Clinics that use our small bench centrifuge want blood sediment to settle flat across the tube, not up one side.
We need an interchangeable six-place swing-out rotor with lift-out buckets, and a stand to store it on.

1. Volume: 400 a year.
2. Tubes: 13 x 75 mm, round-bottomed, 12.2 to 13 mm across. Caps are up to 17 mm across and reach up to 14 mm down the tube; capped length is up to 82 mm. Tubes are loaded upright in the centrifuge and stand at least 10 mm proud of the bucket.
3. At 4,000 rpm: at least 1,700 x g at the tube's bottom, with tubes within 3 degrees of level.
4. Motor shaft: a cone 20 mm across at its base, 40 degrees included, under 14 mm high; a cross pin 4 mm thick and 20 mm long, its middle 4.2 mm above the base; an M5 rotor screw, tightened to 2.5 N m.
5. Chamber: 240 mm across, floor 50 mm below the cone's base, lid 55 mm above it.
6. Rotor with empty buckets: 0.5 kg at most.
7. A full tube weighs 15 g; rate each place for 40 g. Over 35,000 runs at top speed, stress stays under a third of yield with full tubes and under half at the rating.
8. Buckets lift out by hand, match within 1 g, and stand detergent, 70% ethanol and autoclaving at 121 C.
9. Lifting out a bucket, even a sticky one, leaves nothing else loose. Parts that wear in the swing come out with hand tools for cleaning and renewal.
10. Storage: in a drawer 60 mm high and 240 mm wide, buckets in place. With the drawer open, any bucket can be drawn without lifting the rotor.
11. The rotor has a place for its rating, seen from above.

The maker is a precision machine shop with sheet-metal work and assembly, and has outside suppliers for casting, forging, moulding, printing, heat treatment and coating.

---

**Where the tube's bottom goes**

The field is 1.118e-5 x radius in cm x rpm squared, so 1,700 x g at 4,000 rpm needs a radius of 95 mm. That radius fails at the other end of the tube. An 82 mm capped tube would reach in to 13 mm from the axis, where a 60 degree sector is only 15 mm wide, and the cap is 17. Neighbouring caps would collide. I take 105 mm. The field becomes 1,878 x g and the cap stops at 23 mm, which leaves room for a spoke between places.

I put the pins at 51.5 mm radius. The bucket's tip lies 57 mm from them, so the rotor sweeps 217 mm across.

**Hanging the bucket**

At 4,000 rpm, omega squared is 175,000. I put the rated 40 g at the tube's seat, its worst place: 0.040 x 175,000 x 0.105 = 735 N. The 25 g bucket adds about 330 N, its ring 140 N and the cushion some 7 N. I use 1,250 N a place, or 625 N a pin. With a 15 g tube the pull is about 660 N, and with an empty bucket 480 N.

The simplest bucket has its own pins. In 6061 aluminium, 5.4 mm thick with a 4 mm lever, they would see 535 x 4 / 15.5 = 138 MPa at the root, half of the 275 MPa yield before any peak in the corner. A steel bucket of the same shape would weigh 74 g and pull 950 N by itself. So I split the job: an aluminium bucket that drops through a stainless ring with integral pins.

The ring is 17-4PH, bought aged to H1025, with about 1,000 MPa yield. Each pin is 3.94 mm in a 4 mm eye and grows to a 5.4 mm shoulder beside the ring. From the eye's middle to the ring's flat is 4 mm, so the root sees 625 x 4 / 15.5 = 161 MPa. A straight 3.94 mm pin would see 416 MPa there. The shoulders also limit side play to 0.1 mm each way.

A ring with fixed pins can't be threaded into closed holes in the plate: it measures 36.6 mm over its tips and the bay is 28 mm wide. Open hooks would admit it, but a sticky bucket could then lift the ring out. I use a separate steel bearing bar on each pin, with a closed eye. Its 6.6 mm tongue drops into a slot in the plate, and an M2.5 screw across its tail keeps it there. The pin presses on the outer wall of the eye, and that wall backs onto the end of the slot, so the pull doesn't bend the tongue. Ring and bars are the same steel, so the bars are nickel plated against galling, and the pins are greased.

**The plate between the buckets**

The yoke is a 125 mm disc of 7075-T6, 5.5 mm thick, with six bays. A half-round bay end would leave a 17 mm cap on an 82 mm tube only 0.5 mm. I fill the end out to 8 mm corners, which gives 1.2 mm.

That leaves spoke necks 5.5 mm wide. The worst neck has one neighbour at 1,250 N and the other empty. Tension, with the spoke's own pull, is about 860 N over 30 mm2, or 29 MPa. The unequal pulls bend it sideways: 385 x 3.5 / 27.7 = 49 MPa. The pins sit 0.75 mm above mid-thickness, which adds about 20 MPa. The sum is about 100 MPa, against the 430 MPa I reckon with for this plate. Around the bar slots I estimate peaks of 160 MPa in tension and 200 in compression, still to be tested.

A narrower gate, 5.8 mm wide, joins each slot to its bay. It lets the 5.4 mm shoulder down and lets liquid drain, but the tongue can't escape through it.

**Onto the motor**

Yoke and hub in one piece would start as a 0.7 kg disc, 125 x 20.5 mm, to make little over 0.1 kg of parts. I make a separate 7075-T6 hub, 40 mm across. An 18 mm boss centres the yoke, and three bought M4 x 12 countersunk screws hold it, with 6.7 mm of thread in the hub.

The hub's cone locates on the motor's cone. Four slots across the foot, 4.2 mm wide, take the cross pin, so starting and braking don't work on the rotor screw. Their funnelled mouths meet in ridges, so the hub can't settle on the pin between slots.

**Bucket and cushion**

The bucket is 19 mm outside with a 14 mm bore. Its mouth is 9.5 mm above the pins, so a 75 mm tube stands 12 mm proud. A cap that reaches 14 mm down would land on a plain mouth, so I sink a recess 17.2 mm wide and 2.5 mm deep. An EPDM cushion carries the round end of the tube and is pressed lightly into the bucket's socket.

**A drawer 60 mm high**

On a stand tall enough for plumb buckets, the pins would be 57 mm up and the mouths 66.5 mm. That misses the drawer. My stand is an acetal cone with a 16.5 mm high seat. The pins are then 32 mm up, and the buckets lean out 64 degrees with their tips on the bench. The whole is about 47 mm high and 210 mm across. A bucket still draws out along its own slope, its collar passing 0.2 mm clear of the rating disc. Its play in the ring can use that up, but with its tip off the bench it can be swung a little steeper.

**Making 400 a year**

- The yoke is milled from plate, all six places in one set-up so that they share one datum. It needs round inside corners and slots wider than the cutter.
- Hub, bucket and stand are turned. The hub's slots and threads follow on the mill. At this volume a mould for the stand isn't worth making.
- The ring's pins are turned and the ring is milled between them, from aged bar, so its strength is known before cutting.
- Bars are laser-cut from 2.5 mm aged sheet. The mill rounds the tongue's ends to suit the slot; eye and thread are made in one jig.
- Cushions are moulded, parting at the lip.
- The rating disc is laser-cut from 0.3 mm aluminium and painted.

**Putting it together**

Grease each ring's pins and slide on its bars. Push the hub's boss up through the yoke and drive the three screws with thread locker. Lower in the six sets and fit the M2.5 x 4 keeper screws from the side, also with thread locker. Check play, swing and balance, then glue the rating disc over the hub screws. Press in the cushions, set the rotor on its stand and slide in the matched buckets.

**Against the brief**

1. Volume: the processes suit 400 a year; not costed.
2. Tubes: standing proud is met, at 12 mm. The swing is to be tested with the largest cap: it clears the yoke by 1.2 mm when the tube is centred, but a 12.2 mm tube leaning in the 14 mm bore takes up most of that.
3. Field: met, 1,878 x g. Level: to be tested. With greased friction of 0.15 I work out about 1 degree short of level. A 12.2 mm tube can lean about 1 degree more in its bore, leaving 1 of the 3.
4. Shaft: met. The cone is 14 mm deep, the slots 6.5 mm for a pin reaching 6.2, and the screw hole 5.5 mm across; 2.5 N m puts only about 90 MPa under an 8.5 mm screw head.
5. Chamber: met. The sweep is 217 mm across, 42 mm below the cone's base and 45 mm above it.
6. Mass: met, about 0.39 kg.
7. Stress and life: to be tested by overspeed and cycling. I estimate peaks at 1,250 N of 310 MPa in the pins, 250 in the bars and 45 in the buckets, besides the yoke's 200. Pins, bars and buckets are under half of yield. The yoke is only 7% under its limit of 215, too close for an estimate, so its slot ends need a finite-element sum before release. With full tubes all peaks fall to about 55% of that, under a third.
8. Buckets: lifting out is met, at 0.25 N when plumb. Matching is to be tested; I sort to 0.5 g. Ethanol harms neither 6061 nor EPDM. Washing and autoclaving are to be tested, but alkaline detergent etches bare 6061, so the buckets need anodising, which isn't in the model yet, and a neutral detergent.
9. Wear parts: met. The closed eyes hold a ring when its bucket is lifted, and two keeper screws free it with its bars.
10. Storage: the size is met, about 47 mm high and 210 mm across. Drawing a bucket is to be tested, since play can use up the 0.2 mm over the rating disc; a seat 2 mm higher, not drawn yet, would give about 1.6 mm.
11. Rating: met by the disc, which is left blank for the print.

The low stand has its price. The rotor must be set down without its buckets; any left in land on their tips and need a flick outward. The buyer has yet to be asked whether that will do. Tubes can't be loaded there either. The seat is only as wide as the hub's foot, so a press of little over 1 N on the bare rotor's edge tips it. That stays open: the stand needs posts under the yoke's spokes, which it lacks so far. Bleach attacks the black anodising of yoke and hub, and the yoke should be wiped, not soaked. A capped tube 84 mm long with a 17 mm cap would strike the yoke, so the disc's print must state the 82 mm limit.

design.py (build123d, millimetres) builds the pieces and their assembly, and ends with product, the parts list, where each made piece names the folder of its shop programs. Its other words: bodies: what moves as one, the first standing still; joins: how the copies of a body hold; joints: a tree, each at 0 in the pose drawn; holds_by: the pair that keeps a setting, or hand, or load; loose: taken away before the rest moves; order: each copy with the way it comes from, and how far; show: about six seconds of the product at work; comes_out: pulls right out; part_of: the larger machine; yearly: how many are made in a year; spec: the ratings, loads, sizes and flows of such a product.

FILE: design.py
"""Six-place swing-out centrifuge rotor for 13 x 75 tubes, parked on its storage stand."""
from math import asin, atan2, degrees, hypot, radians, tan

from build123d import *


PLACES = 6
PITCH = 360 / PLACES
RATED_R = 105  # rotor axis to the tube's seat in a level bucket: 1,878 x g at 4,000 rpm
PIVOT_R, PIVOT_DROP = 51.5, 2  # pin axis: from the rotor axis, and under the yoke's top
EDGE = 0.3  # broken edges

# Yoke
YOKE_D, YOKE_T = 125, 5.5
BAY_W, BAY_R = 28, 33.5  # a bucket's bay: width, and the centre of its round end
BAY_CORNER = 8
GATE_W = 5.8  # from the bay to each bar, open right through
NICHE_D, NICHE_Y, NICHE_DEPTH = 5, 16.5, 4.9  # round-bottomed room for a pin's tip
SCREWS, SCREW_R, SCREW_START = 3, 16, 30  # the rims of their heads show round the rating disc
SCREW_D, SCREW_L, SCREW_HOLE, SCREW_SINK = 4, 12, 4.5, 9.4  # ISO 10642 M4 x 12, sunk just under flush
SCREW_HEAD, SCREW_KEY, SCREW_SOCKET = 2.24 * SCREW_D, 2.5, 1.8

# Hub
HUB_D, HUB_H = 40, 12
BOSS_D, BOSS_H, BOSS_ROUND, BOSS_PLAY = 18, 3, 1, 0.02
BOLT_HOLE = 5.5  # for the centrifuge's M5 rotor screw
CONE_D, CONE_DEPTH, CONE_ANGLE = 20, 14, 20  # seat for the motor's cone; at this half angle it lets go dry
DRIVES, DRIVE_W, DRIVE_L, DRIVE_DEPTH = 4, 4.2, 24, 6.5  # slots for the motor shaft's 4 x 20 cross pin, 4.2 above the foot
FUNNEL_W, FUNNEL_L, FUNNEL_ANGLE = 8.4, 26, 30  # their mouths meet in ridges, so the pin finds a slot from any angle
FUNNEL_DEPTH = (FUNNEL_W - DRIVE_W) / 2 / tan(radians(FUNNEL_ANGLE))
HUB_TOP = HUB_H + YOKE_T + BOSS_H

# Rating disc
DISC_D, DISC_HOLE, DISC_T = 38.5, 21, 0.3

# Bearing bar: its tongue goes through a slot of the yoke and carries the eye
BAR_L, BAR_T, BAR_H, BAR_ROUND = 14, 2.5, 3, 0.5
BAR_OUT, BAR_BACK = 4.5, 1  # its outer end beyond the pin; its inner face from the bay's flank
BAR_Y = BAY_W / 2 + BAR_BACK + BAR_T / 2
TONGUE_L, TONGUE_PLAY, SLOT_W = 6.6, 0.1, 2.7  # the tongue's ends are milled to the radius of the slot's
EYE_D, EYE_LEAD = 4, 0.4  # reamed, plated and greased
KEEPER_D, KEEPER_L, KEEPER_HEAD, KEEPER_KEY = 2.5, 4, 4.5, 2  # ISO 4762 M2.5 x 4 across the tail; its head lies under the yoke
KEEPER_PLAY, TAIL_LEAD = 0.25, 1  # the head slips in clear of the coated yoke; the tail's chamfers lead the tongue into its slot
KEEPER_Z = PIVOT_DROP - YOKE_T - KEEPER_PLAY - KEEPER_HEAD / 2
TAIL_Z = KEEPER_Z - KEEPER_D

# Trunnion ring, in one piece with its two pins
RING_D, RING_H, RING_BORE, RING_LEAD, RING_EDGE = 26, 8, 19.2, 0.8, 0.6
RING_FLATS = 24.5  # across the turned faces that the pins stand on
PIN_SPAN, PIN_END = 36.6, 1.2  # over both rounded tips
PIN_PLAY, PIN_ROOT = 0.06, 0.5
SHOULDER_D, SHOULDER_ROOT, SIDE_PLAY = 5.4, 0.8, 0.1  # a pin's stout root; its face takes the thrust on the bar
PIN_D = EYE_D - PIN_PLAY
SHOULDER_Y = BAR_Y - BAR_T / 2 - SIDE_PLAY

# Bucket
BUCKET_D, BUCKET_DROP = 19, 57  # its tip under the pins
COLLAR_D, COLLAR_H, COLLAR_ROOT = 24, 5.5, 0.6
TIP_CHAMFER, COLLAR_CHAMFER = 4, 0.4
BORE_D = 14  # 13x75 hole, for 5 ml blood tubes
RECESS_D, RECESS_H = 17.2, 2.5  # the lead-in is sunk and wider, for a cap that reaches up to 14.5 down the tube
SOCKET_D, POINT_ANGLE = 13.5, 140  # the drilled end of the reamed bore, which grips the cushion
COLLAR_Z = RING_H / 2
MOUTH_Z = COLLAR_Z + COLLAR_H

# Cushion
CUSHION_T, CUSHION_GRIP, CUSHION_VENT = 1.8, 0.2, 1.5  # under the tube; over the socket; hole for air and a hook
SEAT_R, SEAT_H = 6.5, 3.5  # for the round end of a 13x75 tube
SEAT_Z = PIVOT_R - RATED_R
FLOOR_Z, SOCKET_Z = SEAT_Z - CUSHION_T, SEAT_Z + SEAT_H

# Stand: it stores the rotor, and is too low for buckets to hang; tubes are loaded in the centrifuge
STAND_D, STAND_RIM, STAND_CHAMFER = 102, 2.5, 1
STAND_H = 16.5  # at the lean that this gives, a collar passes over the rating disc
PEG_H, PEG_PLAY, PEG_LEAD = 10, 0.2, 1  # a dummy of the motor's cone

# The rotor is set down without its buckets. They then slide into the rings one by one, and lean out with their tips on the bench.
YOKE_Z = STAND_H + HUB_H + YOKE_T
PIVOT_Z = YOKE_Z - PIVOT_DROP
SCREW_Z = YOKE_Z - (SCREW_SINK - SCREW_HEAD) / 2
HEEL = (BUCKET_DROP - TIP_CHAMFER, BUCKET_D / 2)
LEAN = 90 - degrees(asin(PIVOT_Z / hypot(*HEEL)) - atan2(HEEL[1], HEEL[0]))  # from plumb
LIFT = 50  # off the stand, so that the buckets hang free


def cone_r(height):
    """Radius of the motor's cone, above the hub's foot."""
    return CONE_D / 2 - height * tan(radians(CONE_ANGLE))


def floor_z(radius):
    """Height of a bucket's drilled floor, at this radius."""
    return FLOOR_Z + radius / tan(radians(POINT_ANGLE / 2))


def bay_outline():
    """A bay along X. Beside each spoke's neck its edge runs parallel to the spoke."""
    flank = BAY_W / 2
    end, knee = (BAY_R - flank, flank * tan(radians(PITCH / 2))), (BAY_R - flank * tan(radians(PITCH / 4)), flank)
    with BuildSketch() as bay:
        Polygon(end, (end[0], 0), (YOKE_D / 2, 0), (YOKE_D / 2, flank), knee, align=None)
        fillet(bay.vertices().sort_by_distance((*end, 0))[0], BAY_CORNER)
        fillet(bay.vertices().sort_by_distance((*knee, 0))[0], flank)
        mirror(about=Plane.XZ)
    return bay.sketch


def make_rotor_yoke():
    """Origin: the middle of the top face."""
    bay = bay_outline()
    with BuildPart() as yoke:
        with BuildSketch():
            Circle(YOKE_D / 2)
            with PolarLocations(0, PLACES):
                add(bay, mode=Mode.SUBTRACT)
            Circle(BOSS_D / 2, mode=Mode.SUBTRACT)
        extrude(amount=-YOKE_T)
        chamfer(yoke.edges().filter_by(Plane.XY), EDGE)
        with BuildSketch(), PolarLocations(PIVOT_R, PLACES):
            Rectangle(GATE_W, 2 * BAR_Y)
            with Locations((0, BAR_Y), (0, -BAR_Y)):
                SlotOverall(TONGUE_L + TONGUE_PLAY, SLOT_W)
        extrude(amount=-YOKE_T, mode=Mode.SUBTRACT)
        with PolarLocations(PIVOT_R, PLACES), Locations(*[(0, y, NICHE_D / 2 - NICHE_DEPTH) for y in (NICHE_Y, -NICHE_Y)]):
            Sphere(NICHE_D / 2, mode=Mode.SUBTRACT)
            Cylinder(NICHE_D / 2, YOKE_T, align=(Align.CENTER, Align.CENTER, Align.MIN), mode=Mode.SUBTRACT)
        with PolarLocations(SCREW_R, SCREWS, SCREW_START):
            CounterSinkHole(SCREW_HOLE / 2, SCREW_SINK / 2, counter_sink_angle=90)
    return yoke.part


def make_hub():
    """Origin: the middle of the foot."""
    boss_r = (BOSS_D - BOSS_PLAY) / 2
    with BuildPart() as hub:
        with BuildSketch(Plane.XZ) as section:
            Polygon((cone_r(0), 0), (HUB_D / 2, 0), (HUB_D / 2, HUB_H), (boss_r, HUB_H), (boss_r, HUB_TOP),
                    (BOLT_HOLE / 2, HUB_TOP), (BOLT_HOLE / 2, CONE_DEPTH), (cone_r(CONE_DEPTH), CONE_DEPTH), align=None)
            fillet(section.vertices().group_by(Axis.Y)[-1].sort_by(Axis.X)[-1], BOSS_ROUND)
            chamfer(section.vertices().group_by(Axis.X)[-1], EDGE)
            chamfer(section.vertices().group_by(Axis.X)[0].sort_by(Axis.Y)[-1], EDGE)
        revolve()
        for angle in range(0, 180, 180 // DRIVES):
            with BuildSketch():
                SlotOverall(DRIVE_L, DRIVE_W, rotation=angle)
            extrude(amount=DRIVE_DEPTH, mode=Mode.SUBTRACT)
            with BuildSketch():
                SlotOverall(FUNNEL_L, FUNNEL_W, rotation=angle)
            extrude(amount=FUNNEL_DEPTH, taper=FUNNEL_ANGLE, mode=Mode.SUBTRACT)
        with PolarLocations(SCREW_R, SCREWS, SCREW_START):
            Hole(SCREW_D / 2)
    return hub.part


def make_rating_disc():
    with BuildPart() as disc:
        with BuildSketch():
            Circle(DISC_D / 2)
            Circle(DISC_HOLE / 2, mode=Mode.SUBTRACT)
        extrude(amount=DISC_T)
    return disc.part


def make_trunnion_ring():
    """Origin: its middle; the pins lie along Y."""
    flat, tip, pin_r, shoulder_r = RING_FLATS / 2, PIN_SPAN / 2, PIN_D / 2, SHOULDER_D / 2
    with BuildPart() as ring:
        with BuildSketch(Plane.XZ) as section:
            with Locations((RING_BORE / 2, 0)):
                Rectangle((RING_D - RING_BORE) / 2, RING_H, align=(Align.MIN, Align.CENTER))
            chamfer(section.vertices().group_by(Axis.X)[0], RING_LEAD)
            chamfer(section.vertices().group_by(Axis.X)[-1], RING_EDGE)
        revolve()
        Box(2 * RING_D, RING_FLATS, 2 * RING_H, mode=Mode.INTERSECT)
        with BuildSketch() as pin:
            with BuildLine():
                Polyline((shoulder_r + SHOULDER_ROOT, flat), (0, flat), (0, tip), (pin_r, tip), (pin_r, SHOULDER_Y),
                         (shoulder_r, SHOULDER_Y), (shoulder_r, flat + SHOULDER_ROOT))
                RadiusArc((shoulder_r, flat + SHOULDER_ROOT), (shoulder_r + SHOULDER_ROOT, flat), -SHOULDER_ROOT)
            make_face()
            fillet(pin.vertices().sort_by_distance((pin_r, tip, 0))[0], PIN_END)
            fillet(pin.vertices().sort_by_distance((pin_r, SHOULDER_Y, 0))[0], PIN_ROOT)
            mirror(about=Plane.XZ)
        revolve(axis=Axis.Y)
    return ring.part


def make_bearing_bar():
    """Origin: the eye; X points away from the rotor's axis. One shape serves both sides of a ring."""
    with BuildPart() as bar:
        with BuildSketch(Plane.XZ) as tongue:
            with Locations((0, TAIL_Z)):
                Rectangle(TONGUE_L, PIVOT_DROP - TAIL_Z, align=(Align.CENTER, Align.MIN))
            chamfer(tongue.vertices().group_by(Axis.Y)[0], TAIL_LEAD)
        extrude(amount=BAR_T / 2, both=True)
        with BuildSketch():
            SlotOverall(TONGUE_L, SLOT_W)
        extrude(amount=TAIL_Z, both=True, mode=Mode.INTERSECT)
        with BuildSketch(Plane.XZ) as head:
            with Locations((BAR_OUT, PIVOT_DROP)):
                Rectangle(BAR_L, BAR_H, align=(Align.MAX, Align.MIN))
            fillet(head.vertices().group_by(Axis.Y)[-1], BAR_ROUND)
        extrude(amount=BAR_T / 2, both=True)
        with Locations(Plane.XZ.offset(BAR_T / 2), Plane.ZX.offset(BAR_T / 2)):
            CounterSinkHole(EYE_D / 2, EYE_D / 2 + EYE_LEAD, counter_sink_angle=90)
        with Locations(Pos(0, 0, KEEPER_Z) * Rot(90, 0, 0)):
            Hole(KEEPER_D / 2)
    return bar.part


def make_bucket():
    """Origin: on the pins' axis, as it hangs in its ring."""
    ledge = MOUTH_Z - RECESS_H
    with BuildPart() as bucket:
        with BuildSketch(Plane.XZ) as section:
            Polygon((0, FLOOR_Z), (0, -BUCKET_DROP), (BUCKET_D / 2 - TIP_CHAMFER, -BUCKET_DROP), (BUCKET_D / 2, TIP_CHAMFER - BUCKET_DROP),
                    (BUCKET_D / 2, COLLAR_Z), (COLLAR_D / 2, COLLAR_Z), (COLLAR_D / 2, MOUTH_Z),
                    (RECESS_D / 2, MOUTH_Z), (RECESS_D / 2, ledge), (BORE_D / 2, ledge - (RECESS_D - BORE_D) / 2),
                    (BORE_D / 2, SOCKET_Z), (SOCKET_D / 2, SOCKET_Z), (SOCKET_D / 2, floor_z(SOCKET_D / 2)), align=None)
            fillet(section.vertices().sort_by_distance((BUCKET_D / 2, COLLAR_Z, 0))[0], COLLAR_ROOT)
            chamfer(section.vertices().group_by(Axis.X)[-1], COLLAR_CHAMFER)
        revolve()
    return bucket.part


def make_cushion():
    """Origin: the bucket's."""
    vent, rim = CUSHION_VENT / 2, (SOCKET_D + CUSHION_GRIP) / 2
    with BuildPart() as cushion:
        with BuildSketch(Plane.XZ):
            Polygon((vent, floor_z(vent)), (rim, floor_z(rim)), (rim, SOCKET_Z), (vent, SOCKET_Z), align=None)
            with Locations((0, SEAT_Z + SEAT_R)):
                Circle(SEAT_R, mode=Mode.SUBTRACT)
        revolve()
    return cushion.part


def make_stand():
    """Origin: the middle of the underside."""
    top, peg_r = STAND_H + PEG_H, cone_r(PEG_H - PEG_LEAD) - PEG_PLAY
    with BuildPart() as stand:
        with BuildSketch(Plane.XZ):
            Polygon((0, 0), (STAND_D / 2 - STAND_CHAMFER, 0), (STAND_D / 2, STAND_CHAMFER), (STAND_D / 2, STAND_RIM), (HUB_D / 2, STAND_H),
                    (cone_r(0) - PEG_PLAY, STAND_H), (peg_r, top - PEG_LEAD), (peg_r - PEG_LEAD, top), (0, top), align=None)
        revolve()
    return stand.part


def make_hub_screw():
    """Origin: the middle of the head's top."""
    head_r = SCREW_HEAD / 2
    with BuildPart() as screw:
        with BuildSketch(Plane.XZ):
            Polygon((0, 0), (0, -SCREW_L), (SCREW_D / 2, -SCREW_L), (SCREW_D / 2, SCREW_D / 2 - head_r), (head_r, 0), align=None)
        revolve()
        with BuildSketch():
            RegularPolygon(SCREW_KEY / 2, 6, major_radius=False)
        extrude(amount=-SCREW_SOCKET, mode=Mode.SUBTRACT)
    return screw.part


def make_keeper_screw():
    """Origin: the middle of the face that bears on the bar."""
    with BuildPart() as screw:
        Cylinder(KEEPER_HEAD / 2, KEEPER_D, align=(Align.CENTER, Align.CENTER, Align.MIN))
        Cylinder(KEEPER_D / 2, KEEPER_L, align=(Align.CENTER, Align.CENTER, Align.MAX))
        with BuildSketch(Plane.XY.offset(KEEPER_D)):
            RegularPolygon(KEEPER_KEY / 2, 6, major_radius=False)
        extrude(amount=-KEEPER_D / 2, mode=Mode.SUBTRACT)
    return screw.part


PIVOTS = [Rot(0, 0, i * PITCH) * Pos(PIVOT_R, 0, PIVOT_Z) for i in range(PLACES)]
LEANING = [pivot * Rot(0, -LEAN, 0) for pivot in PIVOTS]
SIDES = (1, -1)

if __name__ == "__main__":
    ring, bar, bucket, screw = make_trunnion_ring(), make_bearing_bar(), make_bucket(), make_hub_screw()
    cushion, keeper = make_cushion(), make_keeper_screw()
    assembly = Compound(children=[
        Location((0, 0, 0)) * make_stand(),  # Stand-1
        Location((0, 0, STAND_H)) * make_hub(),  # Hub-1
        Location((0, 0, YOKE_Z)) * make_rotor_yoke(),  # Rotor yoke-1
        Location((0, 0, YOKE_Z)) * make_rating_disc(),  # Rating disc-1
        *[Pos(0, 0, SCREW_Z) * place * screw for place in PolarLocations(SCREW_R, SCREWS, SCREW_START)],  # Hub screw
        *[place * Pos(0, side * BAR_Y, 0) * bar for place in PIVOTS for side in SIDES],  # Bearing bar
        *[place * Pos(0, side * (BAR_Y + BAR_T / 2), KEEPER_Z) * Rot(-90 * side, 0, 0) * keeper for place in PIVOTS for side in SIDES],  # Keeper screw
        *[place * ring for place in LEANING],  # Trunnion ring
        *[place * bucket for place in LEANING],  # Bucket
        *[place * cushion for place in LEANING],  # Cushion
    ])


def point(place, x=0, y=0, z=0):
    return [round(v, 4) for v in (place * Pos(x, y, z)).position]


def way(place, x=0, y=0, z=0):
    return [round(v, 6) for v in (place * Pos(x, y, z)).position - place.position]


def pair(piece, n):
    return [f"{piece}-{2 * n - 1}", f"{piece}-{2 * n}"]


def swing(angle):
    """All the buckets at this angle from plumb."""
    return {f"swing {n}": angle - LEAN for n in NUMBERS}


NUMBERS = range(1, PLACES + 1)
STATIONS = list(zip(NUMBERS, LEANING))
HUB_SCREWS = [f"Hub screw-{n + 1}" for n in range(SCREWS)]
BARS = [name for n in NUMBERS for name in pair("Bearing bar", n)]
KEEPERS = [name for n in NUMBERS for name in pair("Keeper screw", n)]
UP = [0, 0, 1]
BUCKET_OUT, TUBE_IN = BUCKET_DROP + COLLAR_Z + 1, MOUTH_Z - SEAT_Z
RIM, COLLAR = [0, -YOKE_D / 2, YOKE_Z - YOKE_T / 2], point(LEANING[0], x=(COLLAR_D + RECESS_D) / 4, z=MOUTH_Z)  # where fingers grip
PULL = 1250  # newtons at each place at top speed: a load of 40 g at the floor, and bucket and ring themselves

product = {
    "name": "Six-place swing-out centrifuge rotor, 6 x 5 ml",
    "yearly": 400,
    "part_of": "bench centrifuge",
    "pieces": {
        "Rotor yoke": {"folder": "rotor_yoke", "material": "aluminium 7075-T6", "finish": "black anodised"},
        "Hub": {"folder": "hub", "material": "aluminium 7075-T6", "finish": "black anodised"},
        "Rating disc": {"folder": "rating_disc", "material": "aluminium 5052-H32", "finish": "#606d78 paint"},
        # Both stocks are bought aged to H1025, about 36 HRC, and cut as sold; the grade's name lacks the temper
        "Trunnion ring": {"folder": "trunnion_ring", "material": "stainless steel 17-4PH", "finish": "polished stainless steel"},
        "Bearing bar": {"folder": "bearing_bar", "material": "stainless steel 17-4PH", "finish": "nickel"},
        "Bucket": {"folder": "bucket", "material": "aluminium 6061-T6", "finish": "matt aluminium"},
        "Cushion": {"folder": "cushion", "material": "rubber EPDM", "finish": "black rubber"},
        "Stand": {"folder": "stand", "material": "acetal (POM)", "finish": "black plastic"},
        "Hub screw": {"bought": "ISO10642 M4x12", "material": "stainless steel 304", "finish": "stainless steel"},
        "Keeper screw": {"bought": "ISO4762 M2.5x4", "material": "stainless steel 304", "finish": "stainless steel"},
    },
    "bodies": {
        "stand": ["Stand-1"],
        "rotor": ["Hub-1", "Rotor yoke-1", "Rating disc-1", *HUB_SCREWS, *BARS, *KEEPERS],
        **{f"ring {n}": [f"Trunnion ring-{n}"] for n in NUMBERS},
        **{f"bucket {n}": [f"Bucket-{n}", f"Cushion-{n}"] for n in NUMBERS},
    },
    "joins": [
        ["Rating disc-1", "Rotor yoke-1", "glue"],
        *[[name, "Hub-1", "glue"] for name in HUB_SCREWS],  # thread locker
        *[[keeper, bar, "glue"] for keeper, bar in zip(KEEPERS, BARS)],  # thread locker that a key undoes
        *[[f"Cushion-{n}", f"Bucket-{n}", "press"] for n in NUMBERS],
    ],
    "joints": [
        {"name": "rotor", "type": "turn-slide", "on": "stand", "moves": "rotor", "at": [0, 0, STAND_H], "axis": UP,
         "range": [0, LIFT], "loose": True},
        # Weight and spin end the swing at plumb and at level; there are no stops, and a hand can turn a bucket further
        *[{"name": f"swing {n}", "type": "hinge", "on": "rotor", "moves": f"ring {n}", "at": point(place), "axis": way(place, y=-1),
           "range": [-LEAN, 90 - LEAN], "holds_by": "load"} for n, place in STATIONS],
        # A bucket falls back on its collar; it is also free to turn in its ring
        *[{"name": f"seat {n}", "type": "slide", "on": f"ring {n}", "moves": f"bucket {n}", "at": point(place), "axis": way(place, z=1),
           "range": [0, BUCKET_OUT], "holds_by": "hand", "comes_out": True} for n, place in STATIONS],
    ],
    # With its two keeper screws out, a ring lifts out with its bars, to be cleaned, inspected and greased
    "order": [
        *[{"group": f"trunnion {n}", "steps": [
            {"put": [f"Trunnion ring-{n}"]},
            *[{"put": [name], "from": way(place, y=side), "travel": 10} for name, side in zip(pair("Bearing bar", n), SIDES)]]}
          for n, place in STATIONS],
        *[{"group": f"bucket {n}", "steps": [
            {"put": [f"Bucket-{n}"]},
            {"put": [f"Cushion-{n}"], "from": way(place, z=1), "travel": BUCKET_DROP + MOUTH_Z}]} for n, place in STATIONS],
        {"put": ["Stand-1"]},
        {"group": "rotor", "steps": [
            {"put": ["Rotor yoke-1"]},
            {"put": ["Hub-1"], "from": [0, 0, -1], "travel": 25},
            {"put": HUB_SCREWS, "from": UP, "travel": 25},
            *[{"put": [f"@trunnion {n}"], "from": UP, "travel": 25} for n in NUMBERS],
            *[{"put": [name], "from": way(place, y=side), "travel": 2 * KEEPER_L}
              for n, place in STATIONS for name, side in zip(pair("Keeper screw", n), SIDES)],
            {"put": ["Rating disc-1"], "from": UP, "travel": 25}]},
        {"put": ["@rotor"], "from": UP, "travel": LIFT},
        *[{"put": [f"@bucket {n}"], "from": way(place, z=1), "travel": BUCKET_OUT} for n, place in STATIONS],
    ],
    "show": [
        {"move": {"seat 1": BUCKET_OUT}, "seconds": 0.6},
        {"move": {"seat 1": 0}, "seconds": 0.6},
        {"move": {"rotor.slide": LIFT, **swing(0)}, "seconds": 1},
        {"move": {"rotor.turn": 360, **swing(90)}, "seconds": 1.3},
        {"move": {"rotor.turn": 1080}, "seconds": 1.3, "steady": True},
        {"move": {"rotor.turn": 1440, **swing(0)}, "seconds": 1.3},
    ],
    "spec": {
        "rpm": 4000, "rcf": 1878,
        "mates": [["Bucket-1", "13x75 hole"]],
        # Only a broken tube wets a bucket, and only the buckets are autoclaved
        "wetted": ["Bucket-1", "Cushion-1"], "meets": ["water", "ethanol", "autoclave"], "range_c": [4, 121],
        # The pull runs level along the swung-out bucket; here it acts at the pins' axis
        "loads": [{"on": f"Trunnion ring-{n}", "newtons": PULL, "way": way(place, x=1), "at": point(place)} for n, place in zip(NUMBERS, PIVOTS)],
        "acts": [
            {"act": "lift", "joint": "rotor.slide", "from": 0, "to": LIFT, "grip": "Rotor yoke-1", "at": RIM, "hold": "Stand-1",
             "by": [], "curve": [[0, 3.2], [LIFT, 3.85]], "source": "worked"},
            {"act": "rotor fix", "mate": "M5 rotor screw", "from": 0, "to": 2880, "hold": "Rotor yoke-1",
             "by": ["thread and cone of the motor shaft"], "curve": [[0, 10], [2820, 20], [2880, 2500]], "source": "usual for M5; the turns are guessed"},
            # The bucket's forces are those at the parked lean; plumb in the centrifuge, it is its weight of 0.25 N
            {"act": "bucket hang", "joint": "seat 1", "from": BUCKET_OUT, "to": 0, "grip": "Bucket-1", "at": COLLAR, "hold": "Rotor yoke-1",
             "by": [["Bucket-1", "Trunnion ring-1"]], "curve": [[BUCKET_OUT, -0.1], [0, -0.1]], "source": "worked"},
            {"act": "try the swing", "joint": "swing 1", "from": 0, "to": 90 - LEAN, "grip": "Bucket-1", "at": point(LEANING[0], z=-40),
             "hold": "Rotor yoke-1", "by": [["Trunnion ring-1", name] for name in pair("Bearing bar", 1)],
             "curve": [[0, 0.14], [90 - LEAN, 0.15]], "source": "worked"},
            {"act": "tube into hole", "mate": "13x75", "from": TUBE_IN, "to": 0, "hold": "Bucket-1",
             "by": [], "curve": [[TUBE_IN, -0.12], [0, -0.12]], "source": "worked"},
            {"act": "turn to the next place", "joint": "rotor.turn", "from": 0, "to": PITCH, "grip": "Rotor yoke-1", "at": RIM, "hold": "Stand-1",
             "by": ["motor bearings"], "curve": [[0, 15], [3, 10], [PITCH, 10]], "source": "guessed"},
            {"act": "tube from hole", "mate": "13x75", "from": 0, "to": TUBE_IN, "hold": "Bucket-1",
             "by": [], "curve": [[0, 0.15], [TUBE_IN, 0.12]], "source": "worked"},
            {"act": "bucket out to wash", "joint": "seat 1", "from": 0, "to": BUCKET_OUT, "grip": "Bucket-1", "at": COLLAR, "hold": "Rotor yoke-1",
             "by": [["Bucket-1", "Trunnion ring-1"]], "curve": [[0, 0.17], [BUCKET_OUT, 0.17]], "source": "worked"},
            {"act": "set down, with the buckets out", "joint": "rotor.slide", "from": LIFT, "to": 0, "grip": "Rotor yoke-1", "at": RIM,
             "hold": "Stand-1", "by": [], "curve": [[LIFT, -2.3], [0, -2.3]], "source": "worked"},
        ],
    },
}
